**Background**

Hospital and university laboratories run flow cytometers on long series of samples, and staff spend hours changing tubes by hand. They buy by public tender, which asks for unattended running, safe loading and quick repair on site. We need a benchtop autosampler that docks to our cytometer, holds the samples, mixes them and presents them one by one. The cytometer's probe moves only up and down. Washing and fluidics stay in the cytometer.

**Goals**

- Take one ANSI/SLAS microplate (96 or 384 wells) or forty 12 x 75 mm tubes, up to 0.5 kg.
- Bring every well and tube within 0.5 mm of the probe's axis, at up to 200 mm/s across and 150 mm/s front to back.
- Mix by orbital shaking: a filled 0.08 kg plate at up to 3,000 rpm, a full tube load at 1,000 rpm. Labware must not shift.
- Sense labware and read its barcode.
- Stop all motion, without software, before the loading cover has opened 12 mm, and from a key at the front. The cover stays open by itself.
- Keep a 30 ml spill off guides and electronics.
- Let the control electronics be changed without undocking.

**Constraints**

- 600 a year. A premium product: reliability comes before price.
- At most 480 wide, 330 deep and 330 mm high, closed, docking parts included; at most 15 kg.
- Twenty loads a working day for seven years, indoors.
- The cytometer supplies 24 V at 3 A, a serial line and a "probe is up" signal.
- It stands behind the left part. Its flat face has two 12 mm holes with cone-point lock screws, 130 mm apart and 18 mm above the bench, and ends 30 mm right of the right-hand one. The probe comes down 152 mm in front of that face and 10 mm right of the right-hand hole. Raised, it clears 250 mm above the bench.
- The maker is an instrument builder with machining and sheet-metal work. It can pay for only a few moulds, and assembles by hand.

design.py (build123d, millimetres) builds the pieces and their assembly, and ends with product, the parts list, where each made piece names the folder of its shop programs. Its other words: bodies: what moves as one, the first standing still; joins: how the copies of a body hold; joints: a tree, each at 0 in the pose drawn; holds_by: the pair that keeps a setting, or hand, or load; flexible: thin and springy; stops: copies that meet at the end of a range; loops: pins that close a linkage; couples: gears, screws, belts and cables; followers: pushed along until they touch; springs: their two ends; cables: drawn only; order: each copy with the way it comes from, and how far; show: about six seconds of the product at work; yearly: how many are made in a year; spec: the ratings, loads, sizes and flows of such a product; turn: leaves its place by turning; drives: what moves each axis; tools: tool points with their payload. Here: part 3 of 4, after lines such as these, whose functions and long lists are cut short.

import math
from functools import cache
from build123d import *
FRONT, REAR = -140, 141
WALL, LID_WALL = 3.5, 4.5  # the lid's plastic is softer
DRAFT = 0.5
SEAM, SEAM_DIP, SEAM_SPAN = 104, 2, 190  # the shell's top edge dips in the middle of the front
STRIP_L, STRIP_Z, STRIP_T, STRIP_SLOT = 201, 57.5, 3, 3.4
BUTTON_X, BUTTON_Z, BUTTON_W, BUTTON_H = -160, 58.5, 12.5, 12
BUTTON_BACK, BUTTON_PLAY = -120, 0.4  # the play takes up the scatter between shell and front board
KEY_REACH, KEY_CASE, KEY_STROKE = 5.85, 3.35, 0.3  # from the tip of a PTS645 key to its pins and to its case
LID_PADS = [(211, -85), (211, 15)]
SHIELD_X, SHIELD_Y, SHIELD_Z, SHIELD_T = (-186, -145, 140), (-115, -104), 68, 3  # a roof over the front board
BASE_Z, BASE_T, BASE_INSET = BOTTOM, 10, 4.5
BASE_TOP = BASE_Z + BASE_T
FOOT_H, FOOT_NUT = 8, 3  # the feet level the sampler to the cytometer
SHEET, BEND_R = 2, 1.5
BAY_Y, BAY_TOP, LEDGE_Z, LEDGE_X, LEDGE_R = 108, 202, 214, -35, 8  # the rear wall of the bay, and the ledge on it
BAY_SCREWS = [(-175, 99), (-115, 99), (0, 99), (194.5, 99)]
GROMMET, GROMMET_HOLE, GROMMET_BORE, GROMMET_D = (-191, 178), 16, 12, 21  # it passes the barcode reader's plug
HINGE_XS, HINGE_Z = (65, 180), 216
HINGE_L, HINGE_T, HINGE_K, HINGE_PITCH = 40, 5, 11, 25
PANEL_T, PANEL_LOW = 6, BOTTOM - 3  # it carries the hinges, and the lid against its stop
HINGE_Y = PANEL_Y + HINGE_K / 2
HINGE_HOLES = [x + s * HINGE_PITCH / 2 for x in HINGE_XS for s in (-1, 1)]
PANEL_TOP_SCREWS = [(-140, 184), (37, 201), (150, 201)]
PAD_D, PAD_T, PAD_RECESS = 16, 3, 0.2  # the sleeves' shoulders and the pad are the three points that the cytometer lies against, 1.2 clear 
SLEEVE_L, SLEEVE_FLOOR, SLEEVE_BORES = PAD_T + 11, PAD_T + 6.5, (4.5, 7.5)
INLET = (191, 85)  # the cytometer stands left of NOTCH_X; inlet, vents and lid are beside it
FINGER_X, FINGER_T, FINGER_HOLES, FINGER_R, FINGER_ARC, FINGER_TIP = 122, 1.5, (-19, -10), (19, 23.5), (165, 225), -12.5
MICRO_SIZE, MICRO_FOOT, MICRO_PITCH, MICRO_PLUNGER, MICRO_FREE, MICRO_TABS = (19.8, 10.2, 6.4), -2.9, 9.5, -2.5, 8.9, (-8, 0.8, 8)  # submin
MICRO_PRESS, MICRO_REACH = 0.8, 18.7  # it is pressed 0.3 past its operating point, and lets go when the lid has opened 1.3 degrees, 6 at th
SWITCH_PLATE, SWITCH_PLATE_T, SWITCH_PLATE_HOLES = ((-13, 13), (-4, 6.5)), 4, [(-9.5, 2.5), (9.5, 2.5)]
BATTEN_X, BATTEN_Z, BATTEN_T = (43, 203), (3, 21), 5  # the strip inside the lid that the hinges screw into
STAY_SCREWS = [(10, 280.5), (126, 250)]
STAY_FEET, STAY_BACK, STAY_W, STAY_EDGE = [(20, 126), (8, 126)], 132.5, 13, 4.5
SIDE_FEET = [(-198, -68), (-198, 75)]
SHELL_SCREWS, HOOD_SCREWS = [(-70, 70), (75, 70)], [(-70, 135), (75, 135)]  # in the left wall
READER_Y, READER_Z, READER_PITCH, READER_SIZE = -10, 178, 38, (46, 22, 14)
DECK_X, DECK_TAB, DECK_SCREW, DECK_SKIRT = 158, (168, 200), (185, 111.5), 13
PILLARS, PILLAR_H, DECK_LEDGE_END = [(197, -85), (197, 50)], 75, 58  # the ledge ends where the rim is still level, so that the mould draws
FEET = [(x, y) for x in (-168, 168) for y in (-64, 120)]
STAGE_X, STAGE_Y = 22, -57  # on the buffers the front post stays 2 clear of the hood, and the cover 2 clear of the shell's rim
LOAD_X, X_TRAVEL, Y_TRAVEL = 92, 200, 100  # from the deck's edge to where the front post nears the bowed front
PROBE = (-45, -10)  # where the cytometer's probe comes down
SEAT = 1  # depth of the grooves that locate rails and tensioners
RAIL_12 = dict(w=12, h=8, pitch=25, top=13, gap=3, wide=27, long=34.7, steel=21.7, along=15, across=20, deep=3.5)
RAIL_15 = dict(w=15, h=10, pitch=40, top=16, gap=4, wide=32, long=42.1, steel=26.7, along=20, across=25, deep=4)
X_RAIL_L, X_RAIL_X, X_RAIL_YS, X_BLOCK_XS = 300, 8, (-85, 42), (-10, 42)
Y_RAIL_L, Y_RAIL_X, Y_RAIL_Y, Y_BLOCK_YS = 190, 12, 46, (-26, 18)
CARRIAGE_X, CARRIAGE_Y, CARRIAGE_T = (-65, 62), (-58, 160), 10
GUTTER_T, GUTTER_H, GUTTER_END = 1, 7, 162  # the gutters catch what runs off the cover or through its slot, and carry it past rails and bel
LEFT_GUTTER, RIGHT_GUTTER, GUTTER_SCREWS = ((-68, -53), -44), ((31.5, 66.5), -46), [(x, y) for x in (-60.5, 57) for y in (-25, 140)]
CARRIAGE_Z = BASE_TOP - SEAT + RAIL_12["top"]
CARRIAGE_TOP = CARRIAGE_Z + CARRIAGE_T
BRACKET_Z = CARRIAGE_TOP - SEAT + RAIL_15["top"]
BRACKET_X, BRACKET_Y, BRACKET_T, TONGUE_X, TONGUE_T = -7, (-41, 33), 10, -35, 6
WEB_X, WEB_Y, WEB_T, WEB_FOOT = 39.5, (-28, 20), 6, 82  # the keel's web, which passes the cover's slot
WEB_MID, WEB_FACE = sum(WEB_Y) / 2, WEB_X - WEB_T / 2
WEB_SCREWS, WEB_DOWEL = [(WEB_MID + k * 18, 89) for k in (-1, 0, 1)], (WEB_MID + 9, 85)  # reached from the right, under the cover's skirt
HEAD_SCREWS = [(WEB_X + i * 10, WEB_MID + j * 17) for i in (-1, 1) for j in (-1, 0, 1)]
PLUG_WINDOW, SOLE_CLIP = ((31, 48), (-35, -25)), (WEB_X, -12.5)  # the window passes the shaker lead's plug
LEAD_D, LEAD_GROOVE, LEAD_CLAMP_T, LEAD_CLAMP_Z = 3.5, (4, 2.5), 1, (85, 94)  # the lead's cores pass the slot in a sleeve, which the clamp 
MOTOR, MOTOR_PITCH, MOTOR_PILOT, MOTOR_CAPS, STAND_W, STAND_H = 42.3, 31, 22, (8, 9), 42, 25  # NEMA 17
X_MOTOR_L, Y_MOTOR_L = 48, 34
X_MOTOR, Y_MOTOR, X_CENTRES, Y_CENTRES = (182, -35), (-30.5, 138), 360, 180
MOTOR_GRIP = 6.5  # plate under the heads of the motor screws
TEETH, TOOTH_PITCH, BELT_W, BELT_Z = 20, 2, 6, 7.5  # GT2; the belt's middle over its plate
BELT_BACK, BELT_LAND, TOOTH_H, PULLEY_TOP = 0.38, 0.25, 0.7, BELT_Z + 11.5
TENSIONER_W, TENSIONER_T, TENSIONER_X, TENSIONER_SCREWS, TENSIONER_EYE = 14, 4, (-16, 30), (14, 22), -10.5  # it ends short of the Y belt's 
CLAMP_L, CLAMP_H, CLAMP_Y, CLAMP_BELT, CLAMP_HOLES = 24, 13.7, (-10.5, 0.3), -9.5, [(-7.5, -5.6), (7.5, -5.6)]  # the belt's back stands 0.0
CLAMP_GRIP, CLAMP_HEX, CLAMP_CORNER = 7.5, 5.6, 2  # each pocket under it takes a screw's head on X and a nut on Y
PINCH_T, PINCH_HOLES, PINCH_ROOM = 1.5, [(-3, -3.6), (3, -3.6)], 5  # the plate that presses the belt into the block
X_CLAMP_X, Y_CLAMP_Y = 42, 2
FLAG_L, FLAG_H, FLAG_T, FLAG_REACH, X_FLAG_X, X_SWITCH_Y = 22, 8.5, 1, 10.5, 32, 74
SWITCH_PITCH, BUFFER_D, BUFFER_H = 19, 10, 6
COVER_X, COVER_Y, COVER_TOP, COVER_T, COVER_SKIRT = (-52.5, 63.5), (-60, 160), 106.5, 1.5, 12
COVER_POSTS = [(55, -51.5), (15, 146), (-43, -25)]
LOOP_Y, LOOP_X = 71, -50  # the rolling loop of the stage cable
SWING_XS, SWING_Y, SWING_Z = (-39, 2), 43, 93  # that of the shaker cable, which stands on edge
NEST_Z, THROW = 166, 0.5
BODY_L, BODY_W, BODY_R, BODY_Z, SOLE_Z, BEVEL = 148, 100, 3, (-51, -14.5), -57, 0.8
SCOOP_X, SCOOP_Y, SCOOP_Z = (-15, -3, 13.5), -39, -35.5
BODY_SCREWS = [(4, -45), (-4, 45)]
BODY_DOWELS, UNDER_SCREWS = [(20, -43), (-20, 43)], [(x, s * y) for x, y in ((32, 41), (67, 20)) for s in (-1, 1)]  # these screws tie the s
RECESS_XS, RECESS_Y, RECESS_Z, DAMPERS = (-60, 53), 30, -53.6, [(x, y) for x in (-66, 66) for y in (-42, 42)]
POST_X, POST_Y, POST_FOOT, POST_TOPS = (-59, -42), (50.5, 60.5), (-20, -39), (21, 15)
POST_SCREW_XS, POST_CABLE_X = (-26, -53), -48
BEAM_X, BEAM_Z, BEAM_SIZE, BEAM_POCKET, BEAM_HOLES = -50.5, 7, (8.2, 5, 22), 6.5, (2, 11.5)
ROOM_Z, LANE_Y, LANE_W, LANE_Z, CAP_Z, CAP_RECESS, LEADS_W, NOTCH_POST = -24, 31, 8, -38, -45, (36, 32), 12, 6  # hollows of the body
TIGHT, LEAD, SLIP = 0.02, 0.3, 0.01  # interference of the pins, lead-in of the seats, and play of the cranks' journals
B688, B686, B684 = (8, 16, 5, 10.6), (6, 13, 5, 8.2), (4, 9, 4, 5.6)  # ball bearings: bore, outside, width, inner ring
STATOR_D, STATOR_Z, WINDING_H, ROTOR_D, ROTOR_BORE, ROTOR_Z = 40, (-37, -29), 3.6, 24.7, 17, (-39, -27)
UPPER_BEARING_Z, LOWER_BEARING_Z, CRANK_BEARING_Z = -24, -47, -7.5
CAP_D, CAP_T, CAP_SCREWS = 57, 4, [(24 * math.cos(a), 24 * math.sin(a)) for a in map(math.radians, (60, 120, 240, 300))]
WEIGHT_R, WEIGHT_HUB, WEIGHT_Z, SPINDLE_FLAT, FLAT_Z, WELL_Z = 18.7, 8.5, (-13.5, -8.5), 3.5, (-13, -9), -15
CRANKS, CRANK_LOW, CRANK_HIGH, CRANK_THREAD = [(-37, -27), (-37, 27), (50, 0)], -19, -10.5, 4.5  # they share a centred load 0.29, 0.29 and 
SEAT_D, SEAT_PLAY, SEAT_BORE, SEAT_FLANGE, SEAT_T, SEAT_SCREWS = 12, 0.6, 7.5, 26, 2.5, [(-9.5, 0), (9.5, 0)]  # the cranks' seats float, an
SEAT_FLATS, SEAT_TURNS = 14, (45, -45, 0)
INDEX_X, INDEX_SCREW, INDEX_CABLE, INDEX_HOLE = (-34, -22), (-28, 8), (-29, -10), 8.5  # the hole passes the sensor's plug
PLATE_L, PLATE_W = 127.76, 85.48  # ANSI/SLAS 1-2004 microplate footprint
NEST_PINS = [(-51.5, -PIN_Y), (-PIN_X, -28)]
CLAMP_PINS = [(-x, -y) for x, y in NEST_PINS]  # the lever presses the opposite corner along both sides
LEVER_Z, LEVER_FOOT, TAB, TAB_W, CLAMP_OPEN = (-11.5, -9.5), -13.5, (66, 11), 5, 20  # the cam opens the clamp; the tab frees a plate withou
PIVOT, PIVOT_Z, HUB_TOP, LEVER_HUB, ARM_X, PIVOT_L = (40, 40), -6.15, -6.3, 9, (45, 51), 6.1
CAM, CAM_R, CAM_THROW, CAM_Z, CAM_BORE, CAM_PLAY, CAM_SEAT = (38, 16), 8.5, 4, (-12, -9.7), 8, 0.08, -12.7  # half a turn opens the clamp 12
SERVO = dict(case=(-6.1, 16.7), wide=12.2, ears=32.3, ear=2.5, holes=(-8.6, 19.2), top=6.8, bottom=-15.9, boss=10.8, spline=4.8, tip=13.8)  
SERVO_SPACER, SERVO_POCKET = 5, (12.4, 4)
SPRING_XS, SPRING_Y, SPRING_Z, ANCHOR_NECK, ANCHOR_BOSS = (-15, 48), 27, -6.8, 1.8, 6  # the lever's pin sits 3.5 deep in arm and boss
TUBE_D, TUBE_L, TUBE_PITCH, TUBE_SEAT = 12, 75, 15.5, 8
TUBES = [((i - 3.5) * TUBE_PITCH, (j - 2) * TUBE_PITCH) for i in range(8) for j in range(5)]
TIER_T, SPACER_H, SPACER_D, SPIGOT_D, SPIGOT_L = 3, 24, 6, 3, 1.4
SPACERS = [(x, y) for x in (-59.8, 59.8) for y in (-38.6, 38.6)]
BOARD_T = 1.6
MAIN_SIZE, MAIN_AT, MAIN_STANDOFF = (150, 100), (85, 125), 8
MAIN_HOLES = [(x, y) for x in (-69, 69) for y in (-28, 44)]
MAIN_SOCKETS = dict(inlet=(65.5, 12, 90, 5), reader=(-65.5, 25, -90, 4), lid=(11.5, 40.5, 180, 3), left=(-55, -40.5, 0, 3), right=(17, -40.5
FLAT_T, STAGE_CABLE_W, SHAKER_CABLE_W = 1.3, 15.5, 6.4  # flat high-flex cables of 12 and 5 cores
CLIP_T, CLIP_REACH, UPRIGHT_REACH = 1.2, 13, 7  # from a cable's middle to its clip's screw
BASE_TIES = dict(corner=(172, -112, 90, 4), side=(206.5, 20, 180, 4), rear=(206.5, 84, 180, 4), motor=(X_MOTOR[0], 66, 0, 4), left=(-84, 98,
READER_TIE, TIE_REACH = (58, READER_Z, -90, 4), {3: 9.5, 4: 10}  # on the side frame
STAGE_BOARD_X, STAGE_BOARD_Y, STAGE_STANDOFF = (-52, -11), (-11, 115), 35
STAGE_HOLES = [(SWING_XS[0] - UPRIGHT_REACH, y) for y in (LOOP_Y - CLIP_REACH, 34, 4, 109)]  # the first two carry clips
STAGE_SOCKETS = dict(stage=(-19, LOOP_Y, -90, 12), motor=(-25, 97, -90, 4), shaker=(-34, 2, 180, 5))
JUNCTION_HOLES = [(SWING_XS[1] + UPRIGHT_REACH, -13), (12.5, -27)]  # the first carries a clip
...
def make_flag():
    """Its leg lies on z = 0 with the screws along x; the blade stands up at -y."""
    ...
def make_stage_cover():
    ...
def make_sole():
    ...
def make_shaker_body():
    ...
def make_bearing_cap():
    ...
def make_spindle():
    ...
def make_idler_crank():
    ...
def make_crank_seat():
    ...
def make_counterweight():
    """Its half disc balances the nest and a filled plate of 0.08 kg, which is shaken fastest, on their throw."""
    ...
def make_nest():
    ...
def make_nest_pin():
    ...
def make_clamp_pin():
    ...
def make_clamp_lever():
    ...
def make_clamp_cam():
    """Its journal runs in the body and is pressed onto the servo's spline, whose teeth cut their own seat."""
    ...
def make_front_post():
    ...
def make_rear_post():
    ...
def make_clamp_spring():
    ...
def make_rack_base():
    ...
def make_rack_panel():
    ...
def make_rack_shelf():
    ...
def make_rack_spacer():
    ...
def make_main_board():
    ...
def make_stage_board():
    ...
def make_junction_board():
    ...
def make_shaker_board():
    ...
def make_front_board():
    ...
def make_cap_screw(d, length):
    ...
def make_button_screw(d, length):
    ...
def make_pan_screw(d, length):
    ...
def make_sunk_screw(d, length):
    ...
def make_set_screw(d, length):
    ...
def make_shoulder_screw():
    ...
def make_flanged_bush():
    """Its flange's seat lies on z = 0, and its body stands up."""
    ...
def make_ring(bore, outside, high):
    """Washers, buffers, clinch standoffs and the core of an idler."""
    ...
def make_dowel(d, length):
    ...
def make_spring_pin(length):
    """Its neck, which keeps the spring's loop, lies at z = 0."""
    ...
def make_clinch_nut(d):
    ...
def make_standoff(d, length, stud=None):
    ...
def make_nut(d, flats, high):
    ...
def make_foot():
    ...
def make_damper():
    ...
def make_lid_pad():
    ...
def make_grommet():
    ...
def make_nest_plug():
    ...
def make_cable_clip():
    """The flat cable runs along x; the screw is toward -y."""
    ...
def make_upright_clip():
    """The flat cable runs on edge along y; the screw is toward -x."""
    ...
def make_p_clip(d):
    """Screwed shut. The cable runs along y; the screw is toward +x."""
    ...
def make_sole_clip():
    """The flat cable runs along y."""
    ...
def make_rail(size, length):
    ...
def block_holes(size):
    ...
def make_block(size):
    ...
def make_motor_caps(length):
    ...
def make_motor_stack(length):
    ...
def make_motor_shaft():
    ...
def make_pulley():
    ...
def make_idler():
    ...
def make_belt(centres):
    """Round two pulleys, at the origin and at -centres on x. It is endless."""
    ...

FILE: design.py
def make_slot_switch():
    """Its screws lie along x, and a blade passes along y."""
    with BuildPart() as switch:
        slab(about(0, SWITCH_PITCH + 7), both(3.5), (0, 2.5), 3)
        slab(both(6.5), both(3.5), (0, 10))
        slab(both(2.5), both(3.5), (2.5, 10), mode=CUT)
        holes([(x, 0) for x in about(0, SWITCH_PITCH)], 3.2, (0, 2.5))
    return switch.part


def make_lid_switch():
    """It lies on its side, with the plunger toward +y."""
    (long, high, thick), middle = MICRO_SIZE, MICRO_SIZE[2] / 2
    with BuildPart() as case:
        slab(about(0, long), (MICRO_FOOT, MICRO_FOOT + high), (0, thick), 0.4)
        holes(MICRO_HOLES, 2.35, (0, thick))
        holes([(MICRO_PLUNGER, middle)], 2.1, (2.8 - MICRO_FREE + MICRO_PRESS, -MICRO_FREE), ALONG_Y)
        for x in MICRO_TABS:
            slab(about(x, 0.5), (MICRO_FOOT - 6.4, MICRO_FOOT), about(middle, 3.2))
    return case.part


def make_lid_plunger():
    tip = MICRO_FREE - MICRO_PRESS
    with BuildPart() as plunger:
        rounds([(MICRO_PLUNGER, MICRO_SIZE[2] / 2)], 2, (-tip, 2.6 - tip), on=ALONG_Y)
        fillet(plunger.edges().sort_by(Axis.Y)[-1], 0.4)
    return plunger.part


def make_servo():
    middle, side = sum(SERVO["case"]) / 2, about(0, SERVO["wide"])
    with BuildPart() as case:
        slab(SERVO["case"], side, (SERVO["bottom"], SERVO["top"]), 0.6)
        slab(about(middle, SERVO["ears"]), side, (0, SERVO["ear"]), 1)
        rounds([(0, 0)], 11.6, (SERVO["top"], SERVO["boss"]))
        rounds([(6.6, 0)], 5.6, (SERVO["top"], SERVO["boss"]))
        holes([(x, 0) for x in SERVO["holes"]], 2.1, (0, SERVO["ear"]))
        holes(CENTRE, SERVO["spline"] + 0.06, (SERVO["boss"] - 2, SERVO["boss"]))
    return case.part


def make_servo_output():
    with BuildPart() as output:  # its 21 teeth are left off
        rounds(CENTRE, SERVO["spline"], (SERVO["boss"] - 2, SERVO["tip"]))
        holes(CENTRE, 2, (SERVO["tip"] - 4, SERVO["tip"]))
    return output.part


def make_interrupter():
    with BuildPart() as fork:
        slab(both(6.5), both(3.2), (0, 10.8))
        slab(both(2.5), both(3.2), (3, 10.8), mode=CUT)
    return fork.part


def make_inner_ring(size):
    return make_ring(size[0], size[3], size[2])


def make_outer_ring(size):
    with BuildPart() as ring:
        turned([(size[3] / 2 + 0.2, 0), (size[1] / 2 - 0.3, 0), (size[1] / 2, 0.3), (size[1] / 2, size[2] - 0.3), (size[1] / 2 - 0.3, size[2]), (size[3] / 2 + 0.2, size[2])])
    return ring.part


def make_stator():
    with BuildPart() as stack:
        rounds(CENTRE, STATOR_D, STATOR_Z)
        holes(CENTRE, ROTOR_D + 0.8, STATOR_Z)
        with Locations((0, 0, STATOR_Z[0])):
            with PolarLocations(ROTOR_D / 2, 12):
                Box(3.2, 1.2, STATOR_Z[1] - STATOR_Z[0], align=LOW, mode=CUT)
    return stack.part


def make_windings():
    with BuildPart() as coils:
        for face, way in zip(STATOR_Z, (-1, 1)):
            turned([(14.1, face), (18.5, face), (18.5, face + way * 2.5), (17.4, face + way * WINDING_H), (15.2, face + way * WINDING_H), (14.1, face + way * 2.5)])
    return coils.part


def make_rotor():
    with BuildPart() as rotor:
        rounds(CENTRE, ROTOR_D, ROTOR_Z)
        holes(CENTRE, ROTOR_BORE, ROTOR_Z)
        with Locations((0, 0, ROTOR_Z[0])):
            with PolarLocations(ROTOR_D / 2, 14):
                Box(4, 0.5, ROTOR_Z[1] - ROTOR_Z[0], align=LOW, mode=CUT)
    return rotor.part


def make_index_sensor():
    with BuildPart() as sensor:
        slab(INDEX_X, both(4), (0, 7), 1)
        slab(about(INDEX_SCREW[0], 6), (0, INDEX_SCREW[1] + 3), (0, 2), 1)
        holes([INDEX_SCREW], 2.2, (0, 2))
    return sensor.part


def make_beam_sensor():
    """Its back lies on y = 0 and it looks toward +y."""
    wide, deep, high = BEAM_SIZE
    with BuildPart() as sensor:
        slab(about(0, wide), (0, deep), (POST_TOPS[0] - high, POST_TOPS[0]))
        holes([(0, z) for z in BEAM_HOLES], 2.2, (-deep, 0), ALONG_Y)
        holes([(0, BEAM_Z)], 2.5, (-deep, 0.5 - deep), ALONG_Y)
    return sensor.part


def make_beam_lamp():
    with BuildPart() as lamp:
        slab(both(2), (1, 4), (POST_TOPS[0], POST_TOPS[0] + 0.8), 1)
    return lamp.part


def make_reader():
    long, wide, deep = READER_SIZE
    with BuildPart() as reader:
        slab(about(0, long), about(0, wide), (0, deep), 2)
        slab(both(12), both(7), (deep - 0.8, deep), 1, CUT)
        holes([(x, 0) for x in about(0, READER_PITCH)], 3.2, (0, deep))
    return reader.part


def hinge_leaf(way, barrel):
    """A leaf that reaches along z toward way, with its back at -y; the pin lies along x."""
    back, front = HINGE_K / 2, HINGE_K / 2 - HINGE_T
    screws = [(x, way * HINGE_PITCH / 2) for x in about(0, HINGE_PITCH)]
    slab(about(0, HINGE_L), (way * (HINGE_K / 2 + 0.3), way * HINGE_L / 2), (front, back), 1.5, on=ALONG_Y)
    slab(barrel, (0, way * HINGE_K), (front, back), on=ALONG_Y)
    rounds(CENTRE, HINGE_K, barrel, on=ALONG_X)
    holes(screws, 4.3, (front, back), ALONG_Y)
    sinks(screws, 8.96, front, 1, ALONG_Y)


def make_fixed_leaf():
    with BuildPart() as leaf:
        hinge_leaf(-1, (-HINGE_L / 2, 4.8))
        slab((-HINGE_L / 2 + 2, 4.8), (0, 8), (-3, HINGE_K / 2 - HINGE_T + 0.04))  # the stop at 90 degrees
        rounds(CENTRE, 5, (0, HINGE_L / 2), on=ALONG_X)
    return leaf.part


def make_moving_leaf():
    with BuildPart() as leaf:
        hinge_leaf(1, (5, HINGE_L / 2))
        holes(CENTRE, 5.04, (0, HINGE_L / 2), ALONG_X)
    return leaf.part


def make_inlet():
    with BuildPart() as socket:
        turned([(0, -9), (8, -9), (8, -3), (10, -3), (10, 0), (8, 0), (8, 9.6), (7.6, 10), (6, 10), (6, 1), (4.2, 1), (4.2, 9.5), (0, 9.5)])
        contacts = [polar((0, 0), 2.75, a) for a in (45, 135, 225, 315)] + CENTRE
        holes(contacts, 1, (1, 9.5))
        rounds(contacts, 1.4, (-13, -9))
    return socket.part


def plug_body(kind, pins, y, mode):
    half = ((pins - 1) * kind["pitch"] + kind["ends"]) / 2 - 0.8 + TIGHT * (mode == ADD)
    slab(both(half), y, (0.8, kind["high"] - 0.8), mode=mode)
    slab(both(0.6), y, (0.8, kind["high"] - 0.4), mode=mode)  # the key


def make_socket(kind, pins):
    with BuildPart() as socket:
        slab(about(0, (pins - 1) * kind["pitch"] + kind["ends"]), (-kind["front"], kind["back"]), (0, kind["high"]))
        plug_body(kind, pins, (-kind["front"], -kind["front"] / 3), CUT)
    return socket.part


def make_plug(kind, pins):
    with BuildPart() as plug:
        plug_body(kind, pins, (-kind["front"] - PLUG_OUT, -kind["front"] / 3), ADD)
    return plug.part


def make_key_switch():
    """Its plunger points toward -y and ends at y = 0."""
    with BuildPart() as case:
        slab(both(3.7), (KEY_CASE, 9.5), (0, 7.4))
        holes([(0, 4)], 3.6, (-KEY_CASE - 2 - KEY_STROKE, 0), ALONG_Y)
    return case.part


def make_key_plunger():
    with BuildPart() as plunger:
        rounds([(0, 4)], 3.5, (-KEY_CASE - 2, 0), on=ALONG_Y)
    return plunger.part


def make_tube():
    r = TUBE_D / 2
    with BuildPart() as tube:
        with BuildSketch(Plane.XZ):
            with BuildLine():
                CenterArc((0, 0), r, -90, 90)
                Polyline((r, 0), (r, TUBE_L - r), (r - 0.9, TUBE_L - r), (r - 0.9, 0))
                CenterArc((0, 0), r - 0.9, -90, 90)
                Line((0, 0.9 - r), (0, -r))
            make_face()
        revolve(axis=Axis.Z)
    return tube.part


# Where the groups stand

OVER, HALF = Rot(180, 0, 0), Rot(0, 0, 180)
STAGE = Pos(STAGE_X, STAGE_Y)
SHAKER = STAGE * Pos(0, 0, NEST_Z)
NEST = SHAKER * Pos(THROW, 0)
SIDE, STAY = SIDE_WALL.location, STAY_WALL.location
INWARD = ALONG_Y.offset(-PANEL_IN).location  # on the rear panel's inner face; z points to the front
LID = Pos(0, HINGE_Y, HINGE_Z) * Rot(DRAFT, 0, 0)
LID_INWARD = LID * ALONG_Y.offset(HINGE_K / 2 + LID_WALL).location
BACK = INWARD * Pos(0, 0, -PANEL_T)  # on its outer face
MAIN = BACK * Pos(*MAIN_AT, MAIN_STANDOFF)
STAGE_BOARD, SHAKER_BOARD, FRONT_BOARD = STAGE * Pos(0, 0, STAGE_BOARD_Z), SHAKER * Pos(0, 0, SHAKER_BOARD_Z) * OVER, Pos(0, 0, FRONT_BOARD_Z)  # the junction board lies level with the first
DRIVES = [Pos(*X_MOTOR, BASE_TOP), STAGE * Pos(*Y_MOTOR, CARRIAGE_TOP) * Rot(0, 0, 90)]  # the belts run toward -x
MOTORS = [drive * Pos(0, 0, STAND_H) * OVER for drive in DRIVES]
IDLERS = [drive * Pos(-centres, 0, -SEAT) for drive, centres in zip(DRIVES, (X_CENTRES, Y_CENTRES))]
PULLEY_ON = Pos(0, 0, STAND_H - PULLEY_TOP)
BEAMS = [SHAKER * Pos(BEAM_X, -POST_Y[0] - BEAM_POCKET), SHAKER * Pos(BEAM_X, POST_Y[0] + BEAM_POCKET) * HALF]
X_SWITCHES = [Pos(x, X_SWITCH_Y, BASE_TOP) * Rot(0, 0, 90) for x in X_SWITCH_XS]
KEY = FRONT_BOARD * Pos(BUTTON_X, BUTTON_BACK + BUTTON_PLAY, BOARD_T)
MICRO = INWARD * Pos(*LID_SWITCH, SWITCH_PLATE_T)
CLAMPS = [STAGE * Pos(X_CLAMP_X, X_RUN, CARRIAGE_Z + X_SUNK), STAGE * Pos(Y_RUN, Y_CLAMP_Y, BRACKET_Z + Y_SUNK) * Rot(0, 0, -90)]
PINCHES = [clamp * ALONG_Y.offset(-CLAMP_Y[1] - PINCH_T).location for clamp in CLAMPS]  # on the belt plates' outer faces; z points to the belt
KEEL_SEAT = STAGE * ALONG_X.offset(WEB_FACE).location
POST_SPOTS = [[(x, y) for y in both(POST_MID)] for x in POST_SCREW_XS]
BUTTON_AT = (BUTTON_X, BUTTON_BACK, BUTTON_Z)
ON_NUT = SHEET + 2  # the reader cable's clip lies on its clinch nut
TIES = {name: (d, on * Pos(x, y) * Rot(0, 0, turn)) for on, ties in ((Pos(0, 0, BASE_TOP), BASE_TIES), (SIDE * Pos(0, 0, ON_NUT), {"reader": READER_TIE})) for name, (x, y, turn, d) in ties.items()}


def at(spots, z, on=Location(), turn=Location()):
    return [on * Pos(*spot, z) * turn for spot in spots]


def header(board, kind, socket):
    """A top-entry header is a side-entry one that stands on its back."""
    stand = Rot(-90, 0, 0) * Pos(0, -kind["back"], -kind["high"] / 2) if "top" in kind else Location()
    return kind, socket[3], board * Pos(*socket[:2], BOARD_T) * Rot(0, 0, socket[2]) * stand


BUFFERS = at(X_BUFFERS, BASE_TOP) + at(Y_BUFFERS, CARRIAGE_TOP, STAGE)
HEADERS = {
    **{("main", name): header(MAIN, XH, s) for name, s in MAIN_SOCKETS.items()},
    **{("stage", name): header(STAGE_BOARD, XH, s) for name, s in STAGE_SOCKETS.items()},
    **{("junction", name): header(STAGE_BOARD, XH, s) for name, s in JUNCTION_SOCKETS.items()},
    **{("shaker", name): header(SHAKER_BOARD, SHAKER_SERIES[name], s) for name, s in SHAKER_SOCKETS.items()},
    ("front", "main"): header(FRONT_BOARD, XH, FRONT_SOCKET),
}


def headers(pins, *kinds):
    return [place for kind, count, place in HEADERS.values() if kind in kinds and count == pins]


if __name__ == "__main__":
    tube, spacer, shelf, pin, crank = make_tube(), make_rack_spacer(), make_rack_shelf(), make_nest_pin(), make_idler_crank()
    x_rail, x_block, y_block, stand, shaft = make_rail(RAIL_12, X_RAIL_L), make_block(RAIL_12), make_block(RAIL_15), make_motor_stand(), make_motor_shaft()
    pulley, idler, tensioner, clamp, flag, switch = make_pulley(), make_idler(), make_tensioner(), make_belt_clamp(), make_flag(), make_slot_switch()
    crank_seat, clamp_pin, belt_plate = make_crank_seat(), make_clamp_pin(), make_belt_plate()
    assembly = Compound(children=[
        Pos(0, 0, BASE_Z) * make_base_plate(),  # Base plate-1
        *[p * make_foot() for p in at(FEET, 0)],  # Foot
        *[p * make_nut(6, 10, FOOT_NUT) for p in at(FEET, BASE_Z - FOOT_NUT)],  # Foot nut
        *[p * make_standoff(4, PILLAR_H) for p in at(PILLARS, BASE_TOP)],  # Pillar
        Pos(0, 0, 0) * make_spill_tray(),  # Spill tray-1
        Pos(0, 0, 0) * make_bay_wall(),  # Bay wall-1
        Pos(0, 0, 0) * make_ledge(),  # Ledge-1
        Pos(0, 0, 0) * make_side_frame(),  # Side frame-1
        Pos(0, 0, 0) * make_hood_stay(),  # Hood stay-1
        Pos(0, 0, 0) * make_deck(),  # Deck-1
        BACK * make_rear_panel(),  # Rear panel-1
        BACK * Pos(0, 0, -SHEET) * make_rear_cover(),  # Rear cover-1
        *[p * make_button_screw(3, 8) for p in at(REAR_COVER_SCREWS, -SHEET, BACK, OVER)],  # Rear cover screw
        *[p * make_button_screw(4, 8) for p in at(BAY_SCREWS + SIDE_FEET, BASE_TOP + SHEET)],  # Frame screw
        *[p * make_sunk_screw(4, 8) for p in at(SHELL_SCREWS + HOOD_SCREWS, -WALL, SIDE, OVER)],  # Wall screw
        *[p * make_button_screw(4, 12) for p in at(PANEL_FOOT_SCREWS[1:] + PANEL_TOP_SCREWS[1:], 0, BACK, OVER)],  # Panel screw
        BACK * Pos(*PANEL_TOP_SCREWS[0]) * OVER * make_docking_pad(),  # Docking pad-1
        *[p * make_sunk_screw(4, 14) for p in at(PANEL_FOOT_SCREWS[:1], 0, BACK, OVER) + at(PANEL_TOP_SCREWS[:1], PAD_RECESS - PAD_T, BACK, OVER)],  # Docking face screw
        *[p * make_docking_sleeve() for p in at(DOCK_SCREWS, 0, BACK, OVER)],  # Docking sleeve
        *[p * make_cap_screw(4, 25) for p in at(DOCK_SCREWS, -SLEEVE_FLOOR, BACK, OVER)],  # Docking screw
        *[p * make_clinch_nut(4) for p in at(PANEL_TOP_SCREWS, SHEET, INWARD) + at(SHELL_SCREWS + HOOD_SCREWS + [READER_TIE_HOLE], SHEET, SIDE)],  # Clinch nut M4
        *[p * make_clinch_nut(3) for p in at([DECK_SCREW], PANEL_IN - BAY_Y - SHEET, INWARD, OVER) + at(STAY_FEET, LEDGE_Z - SHEET, turn=OVER) + at(STAY_SCREWS, -SHEET, STAY, OVER)],  # Clinch nut M3
        *[p * make_ring(3, CLINCH_HOLE[3], SHEET + MAIN_STANDOFF) for p in at(MAIN_POSTS, -SHEET, BACK) + at(READER_HOLES, 0, SIDE)],  # Clinch standoff
        *[p * make_pan_screw(3, 6) for p in at([DECK_SCREW], PANEL_IN - BAY_Y + SHEET, INWARD) + at(STAY_FEET, LEDGE_Z + SHEET)],  # Cover screw
        *[p * make_pan_screw(3, 8) for p in at(STAY_SCREWS, WALL, STAY)],  # Hood screw
        ALONG_Y.offset(-BAY_Y).location * Pos(*GROMMET) * make_grommet(),  # Grommet-1
        INWARD * Pos(*INLET) * OVER * make_inlet(),  # Inlet-1
        BACK * Pos(*INLET) * OVER * make_nut(16, 19, 3),  # Inlet nut-1
        SIDE * Pos(READER_Y, READER_Z, SHEET + MAIN_STANDOFF) * make_reader(),  # Barcode reader-1
        *[p * make_cap_screw(3, 20) for p in at(READER_HOLES, SHEET + MAIN_STANDOFF + READER_SIZE[2], SIDE)],  # Reader screw
        Pos(0, 0, 0) * make_shell(),  # Shell-1
        *[p * make_sunk_screw(4, 12) for p in at(PILLARS, SEAM - SHEET)],  # Shell screw
        Pos(0, 0, 0) * make_hood(),  # Hood-1
        Pos(0, FRONT, STRIP_Z - STRIP_T / 2) * make_light_strip(),  # Light strip-1
        Pos(0, 0, SHIELD_Z) * make_drip_shield(),  # Drip shield-1
        Pos(*BUTTON_AT) * make_button(),  # Button-1
        *[p * make_lid_pad() for p in at(LID_PADS, SEAM)],  # Lid pad
        Pos(0, 0, 0) * make_lid(),  # Lid-1
        LID_INWARD * make_lid_batten(),  # Lid batten-1
        LID * Pos(FINGER_X, 0) * make_lid_finger(),  # Lid finger-1
        *[p * make_button_screw(3, 6) for p in at([(FINGER_X + x, HINGE_PITCH / 2) for x in FINGER_HOLES], BATTEN_T + FINGER_T, LID_INWARD)],  # Finger screw
        *[Pos(x, HINGE_Y, HINGE_Z) * make_fixed_leaf() for x in HINGE_XS],  # Hinge fixed leaf
        *[LID * Pos(x, 0) * make_moving_leaf() for x in HINGE_XS],  # Hinge moving leaf
        *[p * make_sunk_screw(4, 10) for p in at(HINGE_SCREWS, -HINGE_T, BACK, OVER)],  # Hinge screw
        *[p * make_sunk_screw(4, 14) for p in at([(x, HINGE_PITCH / 2) for x in HINGE_HOLES], -LID_WALL - HINGE_T, LID_INWARD, OVER)],  # Lid screw
        *[p * x_rail for p in at([(X_RAIL_X, y) for y in X_RAIL_YS], BASE_TOP - SEAT)],  # X rail
        *[p * x_block for p in at([(STAGE_X + x, y) for y in X_RAIL_YS for x in X_BLOCK_XS], BASE_TOP - SEAT)],  # X block
        *[p * make_cap_screw(3, 8) for p in at(X_RAIL_HOLES, BASE_TOP - SEAT + RAIL_12["h"] - 4.5)],  # X rail screw
        *[p * make_ring(4.2, BUFFER_D, BUFFER_H) for p in BUFFERS],  # Buffer
        *[p * Pos(0, 0, BUFFER_H) * make_button_screw(4, 12) for p in BUFFERS],  # Buffer screw
        *[p * stand for p in DRIVES],  # Motor stand
        MOTORS[0] * make_motor_caps(X_MOTOR_L),  # X motor-1
        MOTORS[0] * make_motor_stack(X_MOTOR_L),  # X motor stack-1
        MOTORS[0] * shaft,  # X motor shaft-1
        MOTORS[1] * make_motor_caps(Y_MOTOR_L),  # Y motor-1
        MOTORS[1] * make_motor_stack(Y_MOTOR_L),  # Y motor stack-1
        MOTORS[1] * shaft,  # Y motor shaft-1
        *[p * make_cap_screw(3, 35) for drive in DRIVES for p in at(MOTOR_HOLES, -MOTOR_GRIP, drive, OVER)],  # Motor screw
        *[p * PULLEY_ON * pulley for p in MOTORS],  # Pulley
        *[p * PULLEY_ON * seat * make_set_screw(3, 5) for p in MOTORS for seat in (Pos(0, 7, 3.5) * Rot(-90, 0, 0), Pos(7.5, 0, 3.5) * Rot(0, 90, 0))],  # Pulley screw
        *[p * tensioner for p in IDLERS],  # Tensioner
        *[p * make_button_screw(3, 10) for idle in IDLERS for p in at([(x, 0) for x in TENSIONER_SCREWS], TENSIONER_T, idle)],  # Tensioner screw
        *[p * Pos(0, 0, TENSIONER_T) * idler for p in IDLERS],  # Idler
        *[p * Pos(0, 0, TENSIONER_T) * make_ring(3, 7, 9) for p in IDLERS],  # Idler core
        *[p * Pos(0, 0, TENSIONER_T + 9) * make_button_screw(3, 12) for p in IDLERS],  # Idler screw
        DRIVES[0] * Pos(0, 0, BELT_Z) * make_belt(X_CENTRES),  # X belt-1
        DRIVES[1] * Pos(0, 0, BELT_Z) * make_belt(Y_CENTRES),  # Y belt-1
        *[p * clamp for p in CLAMPS],  # Belt clamp
        *[p * belt_plate for p in PINCHES],  # Belt plate
        *[p * make_pan_screw(2.9, 9.5) for pinch in PINCHES for p in at(PINCH_HOLES, 0, pinch, OVER)],  # Belt plate screw
        *[p * make_cap_screw(3, 12) for p in at(CLAMP_HOLES, -CLAMP_GRIP, CLAMPS[0], OVER)],  # X clamp screw
        *[p * make_pan_screw(3, 16) for p in at(Y_CLAMP_HOLES, BRACKET_Z + TONGUE_T + FLAG_T, STAGE)],  # Clamp screw
        *[p * make_nut(3, 5.5, 2.4) for p in at(CLAMP_HOLES, -CLAMP_GRIP, CLAMPS[1], OVER)],  # Clamp nut
        *[p * flag for p in (STAGE * Pos(X_FLAG_X, X_FLAG_HOLES[0][1], CARRIAGE_Z) * Rot(0, 180, 0), STAGE * Pos(Y_CLAMP_HOLES[0][0], Y_CLAMP_Y, BRACKET_Z + TONGUE_T) * Rot(0, 0, 90))],  # Flag
        *[p * make_button_screw(3, 6) for p in at(X_FLAG_HOLES, CARRIAGE_Z - FLAG_T, STAGE, OVER)],  # Flag screw
        *[p * switch for p in X_SWITCHES],  # Slot switch
        *[p * make_button_screw(3, 6) for p in at(X_SWITCH_HOLES, BASE_TOP + 2.5)],  # Switch screw
        INWARD * Pos(*LID_SWITCH) * make_switch_plate(),  # Switch plate-1
        *[p * make_ring(3.2, 7, 0.5) for p in at(LID_SWITCH_HOLES, 0, BACK, OVER)],  # Switch plate washer
        *[p * make_button_screw(3, 10) for p in at(LID_SWITCH_HOLES, -0.5, BACK, OVER)],  # Switch plate screw
        MICRO * make_lid_switch(),  # Lid switch-1
        MICRO * make_lid_plunger(),  # Lid switch plunger-1
        *[p * make_pan_screw(2, 10) for p in at(MICRO_HOLES, MICRO_SIZE[2], MICRO)],  # Lid switch screw
        *[p * make_cable_clip() for p in at([(x, y + CLIP_REACH) for x, y in BASE_CLIPS], BASE_TOP) + at([(STAGE_HOLES[0][0], LOOP_Y)], BOARD_T, STAGE_BOARD)],  # Cable clip
        *[p * make_pan_screw(4, 8) for p in at(BASE_CLIPS + TIE_HOLES, BASE_TOP + 2 * CLIP_T)],  # Clip screw
        *[p * make_p_clip(d) for d, p in TIES.values() if d == 4],  # Large P-clip

        *[p * make_p_clip(d) for d, p in TIES.values() if d == 3],  # Small P-clip
        SIDE * Pos(*READER_TIE_HOLE, ON_NUT + 2 * CLIP_T) * make_pan_screw(4, 6),  # Reader clip screw-1
        *[p * make_upright_clip() for p in at([(SWING_XS[0], STAGE_HOLES[1][1])], BOARD_T, STAGE_BOARD) + at([(SWING_XS[1], JUNCTION_HOLES[0][1])], BOARD_T, STAGE_BOARD, HALF)],  # Shaker cable clip
        STAGE * Pos(0, 0, CARRIAGE_Z) * make_carriage(),  # Carriage-1
        *[p * make_cap_screw(3, 8) for p in at(X_BLOCK_HOLES, CARRIAGE_Z + CARRIAGE_T / 2, STAGE)],  # X block screw
        STAGE * Pos(0, 0, CARRIAGE_TOP) * make_left_gutter(),  # Left gutter-1
        STAGE * Pos(0, 0, CARRIAGE_TOP) * make_right_gutter(),  # Right gutter-1
        *[p * make_button_screw(3, 6) for p in at(GUTTER_SCREWS, CARRIAGE_TOP + GUTTER_T, STAGE)],  # Gutter screw
        STAGE * Pos(Y_RAIL_X, Y_RAIL_Y, CARRIAGE_TOP - SEAT) * Rot(0, 0, 90) * make_rail(RAIL_15, Y_RAIL_L),  # Y rail-1
        *[p * y_block for p in at([(Y_RAIL_X, y) for y in Y_BLOCK_YS], CARRIAGE_TOP - SEAT, STAGE, Rot(0, 0, 90))],  # Y block
        *[p * make_cap_screw(3, 10) for p in at(Y_RAIL_HOLES, CARRIAGE_TOP - SEAT + RAIL_15["h"] - 4.5, STAGE)],  # Y rail screw
        STAGE * Pos(0, 0, BRACKET_Z) * make_y_bracket(),  # Y bracket-1
        *[p * make_cap_screw(3, 10) for p in at(Y_BLOCK_HOLES, BRACKET_Z + BRACKET_T - 3.5, STAGE)],  # Y block screw
        KEEL_SEAT * Pos(*WEB_DOWEL, -7) * make_dowel(3, 12),  # Keel dowel-1
        STAGE * make_keel(),  # Keel-1
        STAGE * make_lead_clamp(),  # Lead clamp-1
        *[p * make_cap_screw(4, 14) for p in at(WEB_SCREWS[:1], WEB_T + LEAD_CLAMP_T, KEEL_SEAT) + at(WEB_SCREWS[1:], WEB_T, KEEL_SEAT)],  # Keel screw
        *[p * make_standoff(3, COVER_TOP - COVER_T - CARRIAGE_TOP) for p in at(COVER_POSTS, CARRIAGE_TOP, STAGE)],  # Cover standoff
        STAGE * Pos(0, 0, COVER_TOP) * make_stage_cover(),  # Stage cover-1
        *[p * make_button_screw(3, 6) for p in at(COVER_POSTS, COVER_TOP, STAGE)],  # Stage cover screw
        SHAKER * make_sole(),  # Shaker sole-1
        *[p * make_sunk_screw(3, 6) for p in at(HEAD_SCREWS, BODY_Z[0], SHAKER)],  # Keel head screw
        *[p * make_sunk_screw(3, 12) for p in at(POST_SPOTS[1], SOLE_Z, SHAKER, OVER)],  # Sole screw
        *[p * make_sunk_screw(4, 14) for p in at(UNDER_SCREWS, SOLE_Z, SHAKER, OVER)],  # Under screw
        *[p * make_dowel(3, 10) for p in at(BODY_DOWELS, SOLE_Z + 1, SHAKER)],  # Body dowel
        SHAKER * Pos(*SOLE_CLIP, BODY_Z[0]) * make_sole_clip(),  # Sole clip-1
        SHAKER * make_shaker_body(),  # Shaker body-1
        *[p * make_pan_screw(3, 20) for p in at(BODY_SCREWS, SCOOP_Z, SHAKER)],  # Body screw
        *[p * make_damper() for p in at(DAMPERS, BODY_Z[0], SHAKER)],  # Damper
        SHAKER * Pos(0, -POST_MID) * make_front_post(),  # Front post-1
        SHAKER * Pos(0, POST_MID) * make_rear_post(),  # Rear post-1
        *[p * make_pan_screw(3, 16) for p in at(POST_SPOTS[0], POST_FOOT[1], SHAKER)],  # Post screw
        BEAMS[0] * make_beam_sensor(),  # Beam emitter-1
        BEAMS[1] * make_beam_sensor(),  # Beam receiver-1
        BEAMS[0] * make_beam_lamp(),  # Beam lamp-1
        *[p * make_pan_screw(2, 8) for beam in BEAMS for p in at([(0, z) for z in BEAM_HOLES], -BEAM_SIZE[1], beam * ALONG_Y.location, OVER)],  # Beam screw
        SHAKER * make_stator(),  # Shaker stator-1
        SHAKER * make_windings(),  # Shaker windings-1
        SHAKER * make_rotor(),  # Shaker rotor-1
        SHAKER * make_spindle(),  # Spindle-1
        *[SHAKER * Pos(0, 0, z) * make_inner_ring(B688) for z in (LOWER_BEARING_Z, UPPER_BEARING_Z)],  # Spindle bearing inner
        *[SHAKER * Pos(0, 0, z) * make_outer_ring(B688) for z in (LOWER_BEARING_Z, UPPER_BEARING_Z)],  # Spindle bearing outer
        SHAKER * make_bearing_cap(),  # Bearing cap-1
        *[p * make_sunk_screw(3, 10) for p in at(CAP_SCREWS, CAP_Z - CAP_T, SHAKER, OVER)],  # Cap screw
        SHAKER * make_counterweight(),  # Counterweight-1
        SHAKER * Pos(SPINDLE_FLAT + 5, 0, sum(WEIGHT_Z) / 2) * Rot(0, 90, 0) * make_set_screw(3, 5),  # Weight screw-1
        SHAKER * Pos(0, 0, WELL_Z) * make_index_sensor(),  # Index sensor-1
        SHAKER * Pos(*INDEX_SCREW, WELL_Z + 2) * make_cap_screw(2, 8),  # Index screw-1
        NEST * Pos(0, 0, CRANK_BEARING_Z) * make_inner_ring(B686),  # Nest bearing inner-1
        NEST * Pos(0, 0, CRANK_BEARING_Z) * make_outer_ring(B686),  # Nest bearing outer-1
        *[p * crank for p in at(CRANKS, 0, SHAKER)],  # Idler crank
        *[p * Rot(0, 0, turn) * crank_seat for p, turn in zip(at(CRANKS, 0, SHAKER), SEAT_TURNS)],  # Crank seat
        *[p * make_ring(3.2, 7, 0.5) for p in at(SEAT_HOLES, ROOM_Z - SEAT_T, SHAKER, OVER)],  # Seat washer
        *[p * make_button_screw(3, 8) for p in at(SEAT_HOLES, ROOM_Z - SEAT_T - 0.5, SHAKER, OVER)],  # Seat screw
        *[p * make_inner_ring(B684) for p in at(CRANKS, CRANK_LOW, SHAKER) + at(CRANKS, CRANK_HIGH, NEST)],  # Crank bearing inner
        *[p * make_outer_ring(B684) for p in at(CRANKS, CRANK_LOW, SHAKER) + at(CRANKS, CRANK_HIGH, NEST)],  # Crank bearing outer
        *[p * make_ring(2.2, 5, 0.3) for p in at(CRANKS, CRANK_LOW, SHAKER, OVER)],  # Crank washer
        *[p * make_cap_screw(2, 4) for p in at(CRANKS, CRANK_LOW - 0.3, SHAKER, OVER)],  # Crank screw
        NEST * make_nest(),  # Nest-1
        *[p * pin for p in at(NEST_PINS, 0, NEST)],  # Nest pin
        *[p * make_nest_plug() for p in at(CRANKS, 0, NEST)],  # Nest plug
        NEST * make_clamp_lever(),  # Clamp lever-1
        *[p * clamp_pin for p in at(CLAMP_PINS, 0, NEST)],  # Clamp pin
        NEST * Pos(*PIVOT, LEVER_Z[0]) * make_flanged_bush(),  # Clamp bush-1
        NEST * Pos(*PIVOT, PIVOT_Z - PIVOT_L) * OVER * make_shoulder_screw(),  # Clamp pivot-1
        NEST * Pos(SPRING_XS[0], SPRING_Y, SPRING_Z) * make_spring_pin(8),  # Spring pin-1
        NEST * Pos(SPRING_XS[1], SPRING_Y, SPRING_Z) * OVER * make_spring_pin(8),  # Lever pin-1
        NEST * Pos(SPRING_XS[0] + 1, SPRING_Y, SPRING_Z) * Rot(0, 90, 0) * make_clamp_spring(),  # Clamp spring-1
        SHAKER * Pos(*CAM, SERVO_Z) * make_servo(),  # Clamp servo-1
        SHAKER * Pos(*CAM, SERVO_Z) * make_servo_output(),  # Clamp servo output-1
        *[p * make_ring(2.2, 4, SERVO_SPACER) for p in at(SERVO_HOLES, ROOM_Z, SHAKER, OVER)],  # Servo spacer
        *[p * make_pan_screw(2, 12) for p in at(SERVO_HOLES, SERVO_Z, SHAKER, OVER)],  # Servo screw
        SHAKER * Pos(*CAM) * make_clamp_cam(),  # Clamp cam-1
        SHAKER * Pos(*CAM, CAM_SEAT) * make_cap_screw(2, 8),  # Cam screw-1
        NEST * make_rack_base(),  # Rack base-1
        NEST * ALONG_Y.offset(PLATE_W / 2 - TIER_T - 0.3).location * Pos(0, TIER_T) * make_rack_panel(),  # Rack panel-1
        NEST * Pos(0, 0, TIER_T + SPACER_H) * shelf,  # Rack shelf-1
        NEST * Pos(0, 0, 2 * (TIER_T + SPACER_H)) * shelf,  # Rack top-1
        *[p * spacer for z in (TIER_T, 2 * TIER_T + SPACER_H) for p in at(SPACERS, z, NEST)],  # Rack spacer
        *[p * tube for p in at(TUBES, TIER_T + math.sqrt(TUBE_D**2 - TUBE_SEAT**2) / 2, NEST)],  # Sample tube
        MAIN * make_main_board(),  # Main board-1
        STAGE_BOARD * make_stage_board(),  # Stage board-1
        STAGE_BOARD * make_junction_board(),  # Junction board-1
        SHAKER_BOARD * make_shaker_board(),  # Shaker board-1
        FRONT_BOARD * make_front_board(),  # Front board-1
        *[p * make_standoff(3, STAGE_STANDOFF) for p in at(STAGE_HOLES, CARRIAGE_TOP, STAGE)],  # Stage board standoff
        *[p * make_standoff(3, JUNCTION_STANDOFF) for p in at(JUNCTION_HOLES, BRACKET_Z + BRACKET_T, STAGE)],  # Junction board standoff
        *[p * make_standoff(3, SHAKER_STANDOFF, SHAKER_STUD) for p in at(SHAKER_HOLES, ROOM_Z, SHAKER, OVER)],  # Shaker board standoff
        *[p * make_standoff(3, FRONT_STANDOFF) for p in at(FRONT_HOLES, BASE_TOP)],  # Front board standoff
        *[p * make_pan_screw(3, 6) for p in at(MAIN_HOLES, BOARD_T, MAIN) + at(STAGE_HOLES[2:], BOARD_T, STAGE_BOARD) + at(SHAKER_HOLES, BOARD_T, SHAKER_BOARD) + at(JUNCTION_HOLES[1:], BOARD_T, STAGE_BOARD)],  # Board screw
        *[p * make_ring(3.2, 7, 0.5) for p in at(FRONT_HOLES, BOARD_T, FRONT_BOARD)],  # Front board washer
        *[p * make_pan_screw(3, 6) for p in at(FRONT_HOLES, BOARD_T + 0.5, FRONT_BOARD)],  # Front board screw
        *[p * make_pan_screw(3, 10) for p in at(STAGE_HOLES[:2] + JUNCTION_HOLES[:1], BOARD_T + 2 * CLIP_T, STAGE_BOARD)],  # Board clip screw
        *[p * make_interrupter() for p in at([(Y_FLAG_X, y) for y in Y_SWITCH_YS], 0, STAGE_BOARD, OVER)],  # Y switch
        KEY * make_key_switch(),  # Key switch-1
        KEY * make_key_plunger(),  # Key plunger-1
        *[p * make_socket(XH, 3) for p in headers(3, XH)],  # Socket XH3
        *[p * make_socket(XH, 4) for p in headers(4, XH)],  # Socket XH4
        *[p * make_socket(XH, 5) for p in headers(5, XH)],  # Socket XH5
        *[p * make_socket(XH, 12) for p in headers(12, XH)],  # Socket XH12
        *[p * make_socket(XH_TOP, 3) for p in headers(3, XH_TOP)],  # Socket top XH3
        *[p * make_socket(XH_TOP, 5) for p in headers(5, XH_TOP)],  # Socket top XH5
        *[p * make_socket(XH_TOP, 8) for p in headers(8, XH_TOP)],  # Socket top XH8
        *[p * make_socket(PH_TOP, 2) for p in headers(2, PH_TOP)],  # Socket top PH2
        *[p * make_socket(PH_TOP, 3) for p in headers(3, PH_TOP)],  # Socket top PH3
        *[p * make_socket(PH_TOP, 4) for p in headers(4, PH_TOP)],  # Socket top PH4
        *[p * make_plug(XH, 3) for p in headers(3, XH, XH_TOP)],  # Plug XH3
        *[p * make_plug(XH, 4) for p in headers(4, XH)],  # Plug XH4
        *[p * make_plug(XH, 5) for p in headers(5, XH, XH_TOP)],  # Plug XH5
        *[p * make_plug(XH, 8) for p in headers(8, XH_TOP)],  # Plug XH8
        *[p * make_plug(XH, 12) for p in headers(12, XH)],  # Plug XH12
        *[p * make_plug(PH, 2) for p in headers(2, PH_TOP)],  # Plug PH2
        *[p * make_plug(PH, 3) for p in headers(3, PH_TOP)],  # Plug PH3
        *[p * make_plug(PH, 4) for p in headers(4, PH_TOP)],  # Plug PH4
    ])


# The product

UP, DOWN, AHEAD, BEHIND, LEFT, RIGHT = [0, 0, 1], [0, 0, -1], [0, -1, 0], [0, 1, 0], [-1, 0, 0], [1, 0, 0]


def n(piece, first=1, last=None):
    """Copies of a piece, by number."""
    return [f"{piece}-{k}" for k in range(first, (last or first) + 1)]


def one(*pieces):
    return [f"{piece}-1" for piece in pieces]


def point(frame, x=0, y=0, z=0):
    return [round(v, 3) for v in (frame * Pos(x, y, z)).position]


def made(name, material, finish, **more):
    return {name: {"folder": name.lower().replace(" ", "_"), "material": material, "finish": finish, **more}}


def unit(name, bought, material, finish, grams, **more):
    return {name: {"bought": bought, "material": material, "finish": finish, "grams": grams, **more}}


def thread(male, d, start, end, pitch=None):
    return {"male": male, "d": d, "pitch": pitch or {2: 0.4, 3: 0.5, 4: 0.7, 6: 1}[d], "from": list(start), "to": list(end)}


def tapped(spots, d, z):
    return [thread(False, d, (*spot, z[0]), (*spot, z[1])) for spot in spots]


def standoff(name, d, length, material, grams, stud=None):
    stud = stud or 2 * d
    threads = [thread(True, d, (0, 0, 0), (0, 0, -stud)), *tapped(CENTRE, d, (length, length - min(2.5 * d, length - 1)))]
    return unit(name, f"male-female hexagon standoff M{d} x {length:g} + {stud}, {material}", material, material, grams, threads=threads)


def stepper(name, length, torque, amps, grams):
    bought = f"hybrid stepper motor NEMA 17, {length} long, 1.8 degrees, 5 mm shaft with a long flat, {torque} N m, {amps} A"
    return {**unit(name, bought, "die-cast aluminium", "aluminium", 53, threads=tapped(MOTOR_HOLES, 3, (0, -4.5))), **unit(f"{name} stack", bought, "laminated steel", "black paint", grams), **unit(f"{name} shaft", bought, "stainless steel 303", "ground steel", 4)}


def guide(axis, size, length, load, grams):
    bought = f"profile rail and carriage miniature {size['w']}, standard, stainless, lightly preloaded, {length} long, {load} kN"
    return {**unit(f"{axis} rail", bought, "stainless steel 440C", "ground steel", grams[0]), **unit(f"{axis} block", bought, "stainless steel 440C", "ground steel", grams[1], threads=tapped(block_holes(size), 3, (size["top"], size["top"] - size["deep"])))}


def socket_piece(key):
    kind, pins, _ = HEADERS[key]
    return f"Socket {'top ' * ('top' in kind)}{kind['series']}{pins}"


def plug_piece(key):
    kind, pins, _ = HEADERS[key]
    return f"Plug {kind['series']}{pins}"


def connector(piece, key):
    """The numbered name of a header's socket or plug."""
    return f"{piece(key)}-{[k for k in HEADERS if piece(k) == piece(key)].index(key) + 1}"


def sockets(board):
    return [connector(socket_piece, key) for key in HEADERS if key[0] == board]


def plugs(board):
    return [connector(plug_piece, key) for key in HEADERS if key[0] == board]


def way(frame, x, y, z):
    return [round(v, 4) for v in (frame * Pos(x, y, z)).position - frame.position]


def put(copies, side=UP, travel=40, **more):
    return {"put": copies, "from": side, "travel": travel, **more}


def group(name, first, *steps):
    return {"group": name, "steps": [{"put": first}, *steps]}


def plug_in(board, *names):
    return [put([connector(plug_piece, key)], way(h[2], 0, -1, 0), 8) for key, h in HEADERS.items() if key[0] == board and (key[1] in names or not names)]


def drive_steps(k, axis):
    """On the bench the endless belt is hung on the motor's pulley and the idler in its loop. They go down together, and the belt is tensioned last."""
    motor, name = MOTORS[k - 1], f"{axis.lower()} drive"
    bench = group(
        name, one(f"{axis} motor", f"{axis} motor stack", f"{axis} motor shaft"), put(n("Pulley", k), DOWN), put(n("Pulley screw", 2 * k - 1), way(motor, 0, 1, 0), 15), put(n("Pulley screw", 2 * k), way(motor, 1, 0, 0), 15),
        put(n("Idler", k) + n("Idler core", k)), {"put": one(f"{axis} belt"), "in_place": "threaded"},
    )
    return [put(n("Tensioner", k) + n("Motor stand", k)), bench, put([f"@{name}"]), put(n("Motor screw", 4 * k - 3, 4 * k), DOWN), put(n("Idler screw", k)), put(n("Tensioner screw", 2 * k - 1, 2 * k))]


def belt_steps(k, clamp):
    """The clamp goes onto the belt's free run before the part that it drives."""
    inside, outside = way(CLAMPS[k - 1], 0, -1, 0), way(CLAMPS[k - 1], 0, 1, 0)
    return [{"put": [clamp], "path": [inside, [0, 0, 30]]}, put(n("Belt plate", k), outside, 10), put(n("Belt plate screw", 2 * k - 1, 2 * k), outside, 12)]


def mouth(board, name):
    """Where the cable leaves a plug."""
    kind, _, place = HEADERS[board, name]
    return point(place, 0, -kind["front"] - PLUG_OUT, kind["high"] / 2)


def through_clip(name, along=0):
    """A point on the axis of a P-clip."""
    d, place = TIES[name]
    return point(place, 0, along, d / 2 + CLIP_T)


def run(body, radius, *corners):
    """A cable's points on one body: straight between the corners, which are bent to the radius."""
    corners = [Vector(*c) for c in corners]
    ways = [(b - a).normalized() for a, b in zip(corners, corners[1:])]
    points = [(corners[0], ways[0])]
    for corner, before, after in zip(corners[1:], ways, ways[1:]):
        cut = radius * math.tan(math.radians(before.get_angle(after)) / 2)
        points += [(corner - before * cut, before), (corner + after * cut, after)]
    points.append((corners[-1], ways[-1]))
    points = [p for p, last in zip(points, [None] + points) if last is None or (p[0] - last[0]).length > 0.5]
    return [[body, [round(v, 2) for v in p], [round(v, 3) for v in w]] for p, w in points]


def cable(d, *runs, finish="black rubber"):
    return {"d": d, "finish": finish, "through": [p for part in runs for p in part]}


def moved(p, x=None, y=None, z=None):
    return [old if new is None else new for old, new in zip(p, (x, y, z))]


def under_probe(tube):
    """The settings of the stage that bring a tube under the probe."""
    return {"x": PROBE[0] - tube[0] - THROW - STAGE_X, "y": PROBE[1] - tube[1] - STAGE_Y}


def on_shaker(*corners):
    return [point(SHAKER, *c) for c in corners]


def on_stage(*corners):
    return [point(STAGE, *c) for c in corners]


ALUMINIUM, WHITE, BLACK = "aluminium 6061-T6", "#f4f4f2 paint", "#17171a anodised aluminium"
HINGE_UNIT, IDLER_UNIT = "torque hinge 40 x 40, 0.7 N m, with stop at 90 degrees, for M4", "idler pulley GT2, 20 teeth, 6 mm belt, on two ball bearings, bore 3"
MOTOR_UNIT, KEY_UNIT = "frameless brushless motor, stator 40 x 8, rotor bore 17, 24 V, 0.1 N m at 2.7 A, 4.7 ohm, Hall sensors, radial leads", "tactile switch 6 x 6, right-angle, through-hole, 2.6 N"
INLET_UNIT, BEAM_UNIT = "M12 panel socket, A-coded, 5 solder cups, with its nut, 60 V 4 A", "through-beam photoelectric sensor 8 x 5 x 22, side sensing, 24 V"
SERVO_UNIT, MICRO_UNIT = "micro servo 23 x 12 without horn, metal gears, 180 degrees, 0.18 N m, 5 V 0.7 A", "snap-action changeover switch 20 x 10 x 6.4, pin plunger, gold contacts, 30 V 0.1 A"
# Every screw in the shaker, the pulleys and the idlers goes in with medium thread locker.
FASTENERS = {
    "Frame screw": "ISO7380 M4x8", "Wall screw": "ISO10642 M4x8", "Panel screw": "ISO7380 M4x12", "Rear cover screw": "ISO7380 M3x8", "Docking screw": "ISO4762 M4x25", "Foot nut": "ISO4035 M6",
    "Clinch nut M4": "CLINCH M4", "Clinch nut M3": "CLINCH M3", "Clinch standoff": "STANDOFF M3x10", "Cover screw": "ISO7045 M3x6", "Hood screw": "ISO7045 M3x8", "Reader screw": "ISO4762 M3x20",
    "Shell screw": "ISO10642 M4x12", "Finger screw": "ISO7380 M3x6", "Hinge screw": "ISO10642 M4x10", "Lid screw": "ISO10642 M4x14", "X rail screw": "ISO4762 M3x8", "Motor screw": "ISO4762 M3x35",
    "Pulley screw": "ISO4026 M3x5", "Tensioner screw": "ISO7380 M3x10", "Idler screw": "ISO7380 M3x12", "Clamp screw": "ISO7045 M3x16", "Flag screw": "ISO7380 M3x6", "Buffer screw": "ISO7380 M4x12",
    "Switch screw": "ISO7380 M3x6", "Clip screw": "ISO7045 M4x8", "X block screw": "ISO4762 M3x8", "Y rail screw": "ISO4762 M3x10", "Y block screw": "ISO4762 M3x10",
    "Sole screw": "ISO10642 M3x12", "Body dowel": "ISO2338 3x10", "Body screw": "ISO7045 M3x20", "Damper": "FOOT 10x3", "Post screw": "ISO7045 M3x16",
    "Beam screw": "ISO7045 M2x8", "Cap screw": "ISO10642 M3x10", "Weight screw": "ISO4026 M3x5", "Index screw": "ISO4762 M2x8", "Crank washer": "ISO7089 M2",
    "Crank screw": "ISO4762 M2x4", "Board screw": "ISO7045 M3x6", "Board clip screw": "ISO7045 M3x10",
    "Stage cover screw": "ISO7380 M3x6", "Front board screw": "ISO7045 M3x6", "Front board washer": "ISO7089 M3",
    "Keel screw": "ISO4762 M4x14", "Keel dowel": "ISO2338 3x12", "Keel head screw": "ISO10642 M3x6", "Under screw": "ISO10642 M4x14", "Seat screw": "ISO7380 M3x8", "Seat washer": "ISO7089 M3",
    "Servo screw": "ISO7045 M2x12", "Cam screw": "ISO4762 M2x8", "Belt plate screw": "TAPPING 2.9x9.5", "Switch plate screw": "ISO7380 M3x10", "Switch plate washer": "ISO7089 M3", "Lid switch screw": "ISO7045 M2x10",
    "Docking face screw": "ISO10642 M4x14", "X clamp screw": "ISO4762 M3x12", "Clamp nut": "ISO4032 M3", "Gutter screw": "ISO7380 M3x6", "Reader clip screw": "ISO7045 M4x6",
    **{f"{name} bearing {ring}": f"BEARING {size}" for name, size in (("Spindle", 688), ("Nest", 686), ("Crank", 684)) for ring in ("inner", "outer")},
}
BRIGHT_SCREWS = ("Stage cover screw", "Gutter screw", "Finger screw", "Lid screw")
TUBE_COPIES, CRANK_NUMBERS = n("Sample tube", 1, len(TUBES)), range(1, len(CRANKS) + 1)
DEGREES_A_MM = 360 / (TEETH * TOOTH_PITCH)
LOAD = LOAD_X - STAGE_X
BEHIND_WALL, ON_BASE, UNDER_STAGE, IN_CLIP = mouth("main", "stage")[1], through_clip("left")[2], through_clip("side")[2], BASE_TOP + CLIP_T + FLAT_T / 2  # where cables run
LANE, LOOP_TOP, LOOP_END = STAGE_Y + LOOP_Y, STAGE_BOARD_Z + BOARD_T + CLIP_T + FLAT_T / 2, -98
LOOP_R, SWING_R, ON_SOLE, UNDER_PLUGS = (LOOP_TOP - IN_CLIP) / 2, (SWING_XS[1] - SWING_XS[0]) / 2, BODY_Z[0] + CLIP_T + FLAT_T / 2, -48.2
SERVO_LEAD, PLUG_Z = (CAM[0] + SERVO["case"][0], CAM[1], SERVO_Z + SERVO["bottom"] + 4), mouth("stage", "shaker")[2]
X_LEADS, Y_LEADS = (point(motor, 0, -MOTOR / 2 - 2, 5 - length) for motor, length in zip(MOTORS, (X_MOTOR_L, Y_MOTOR_L)))
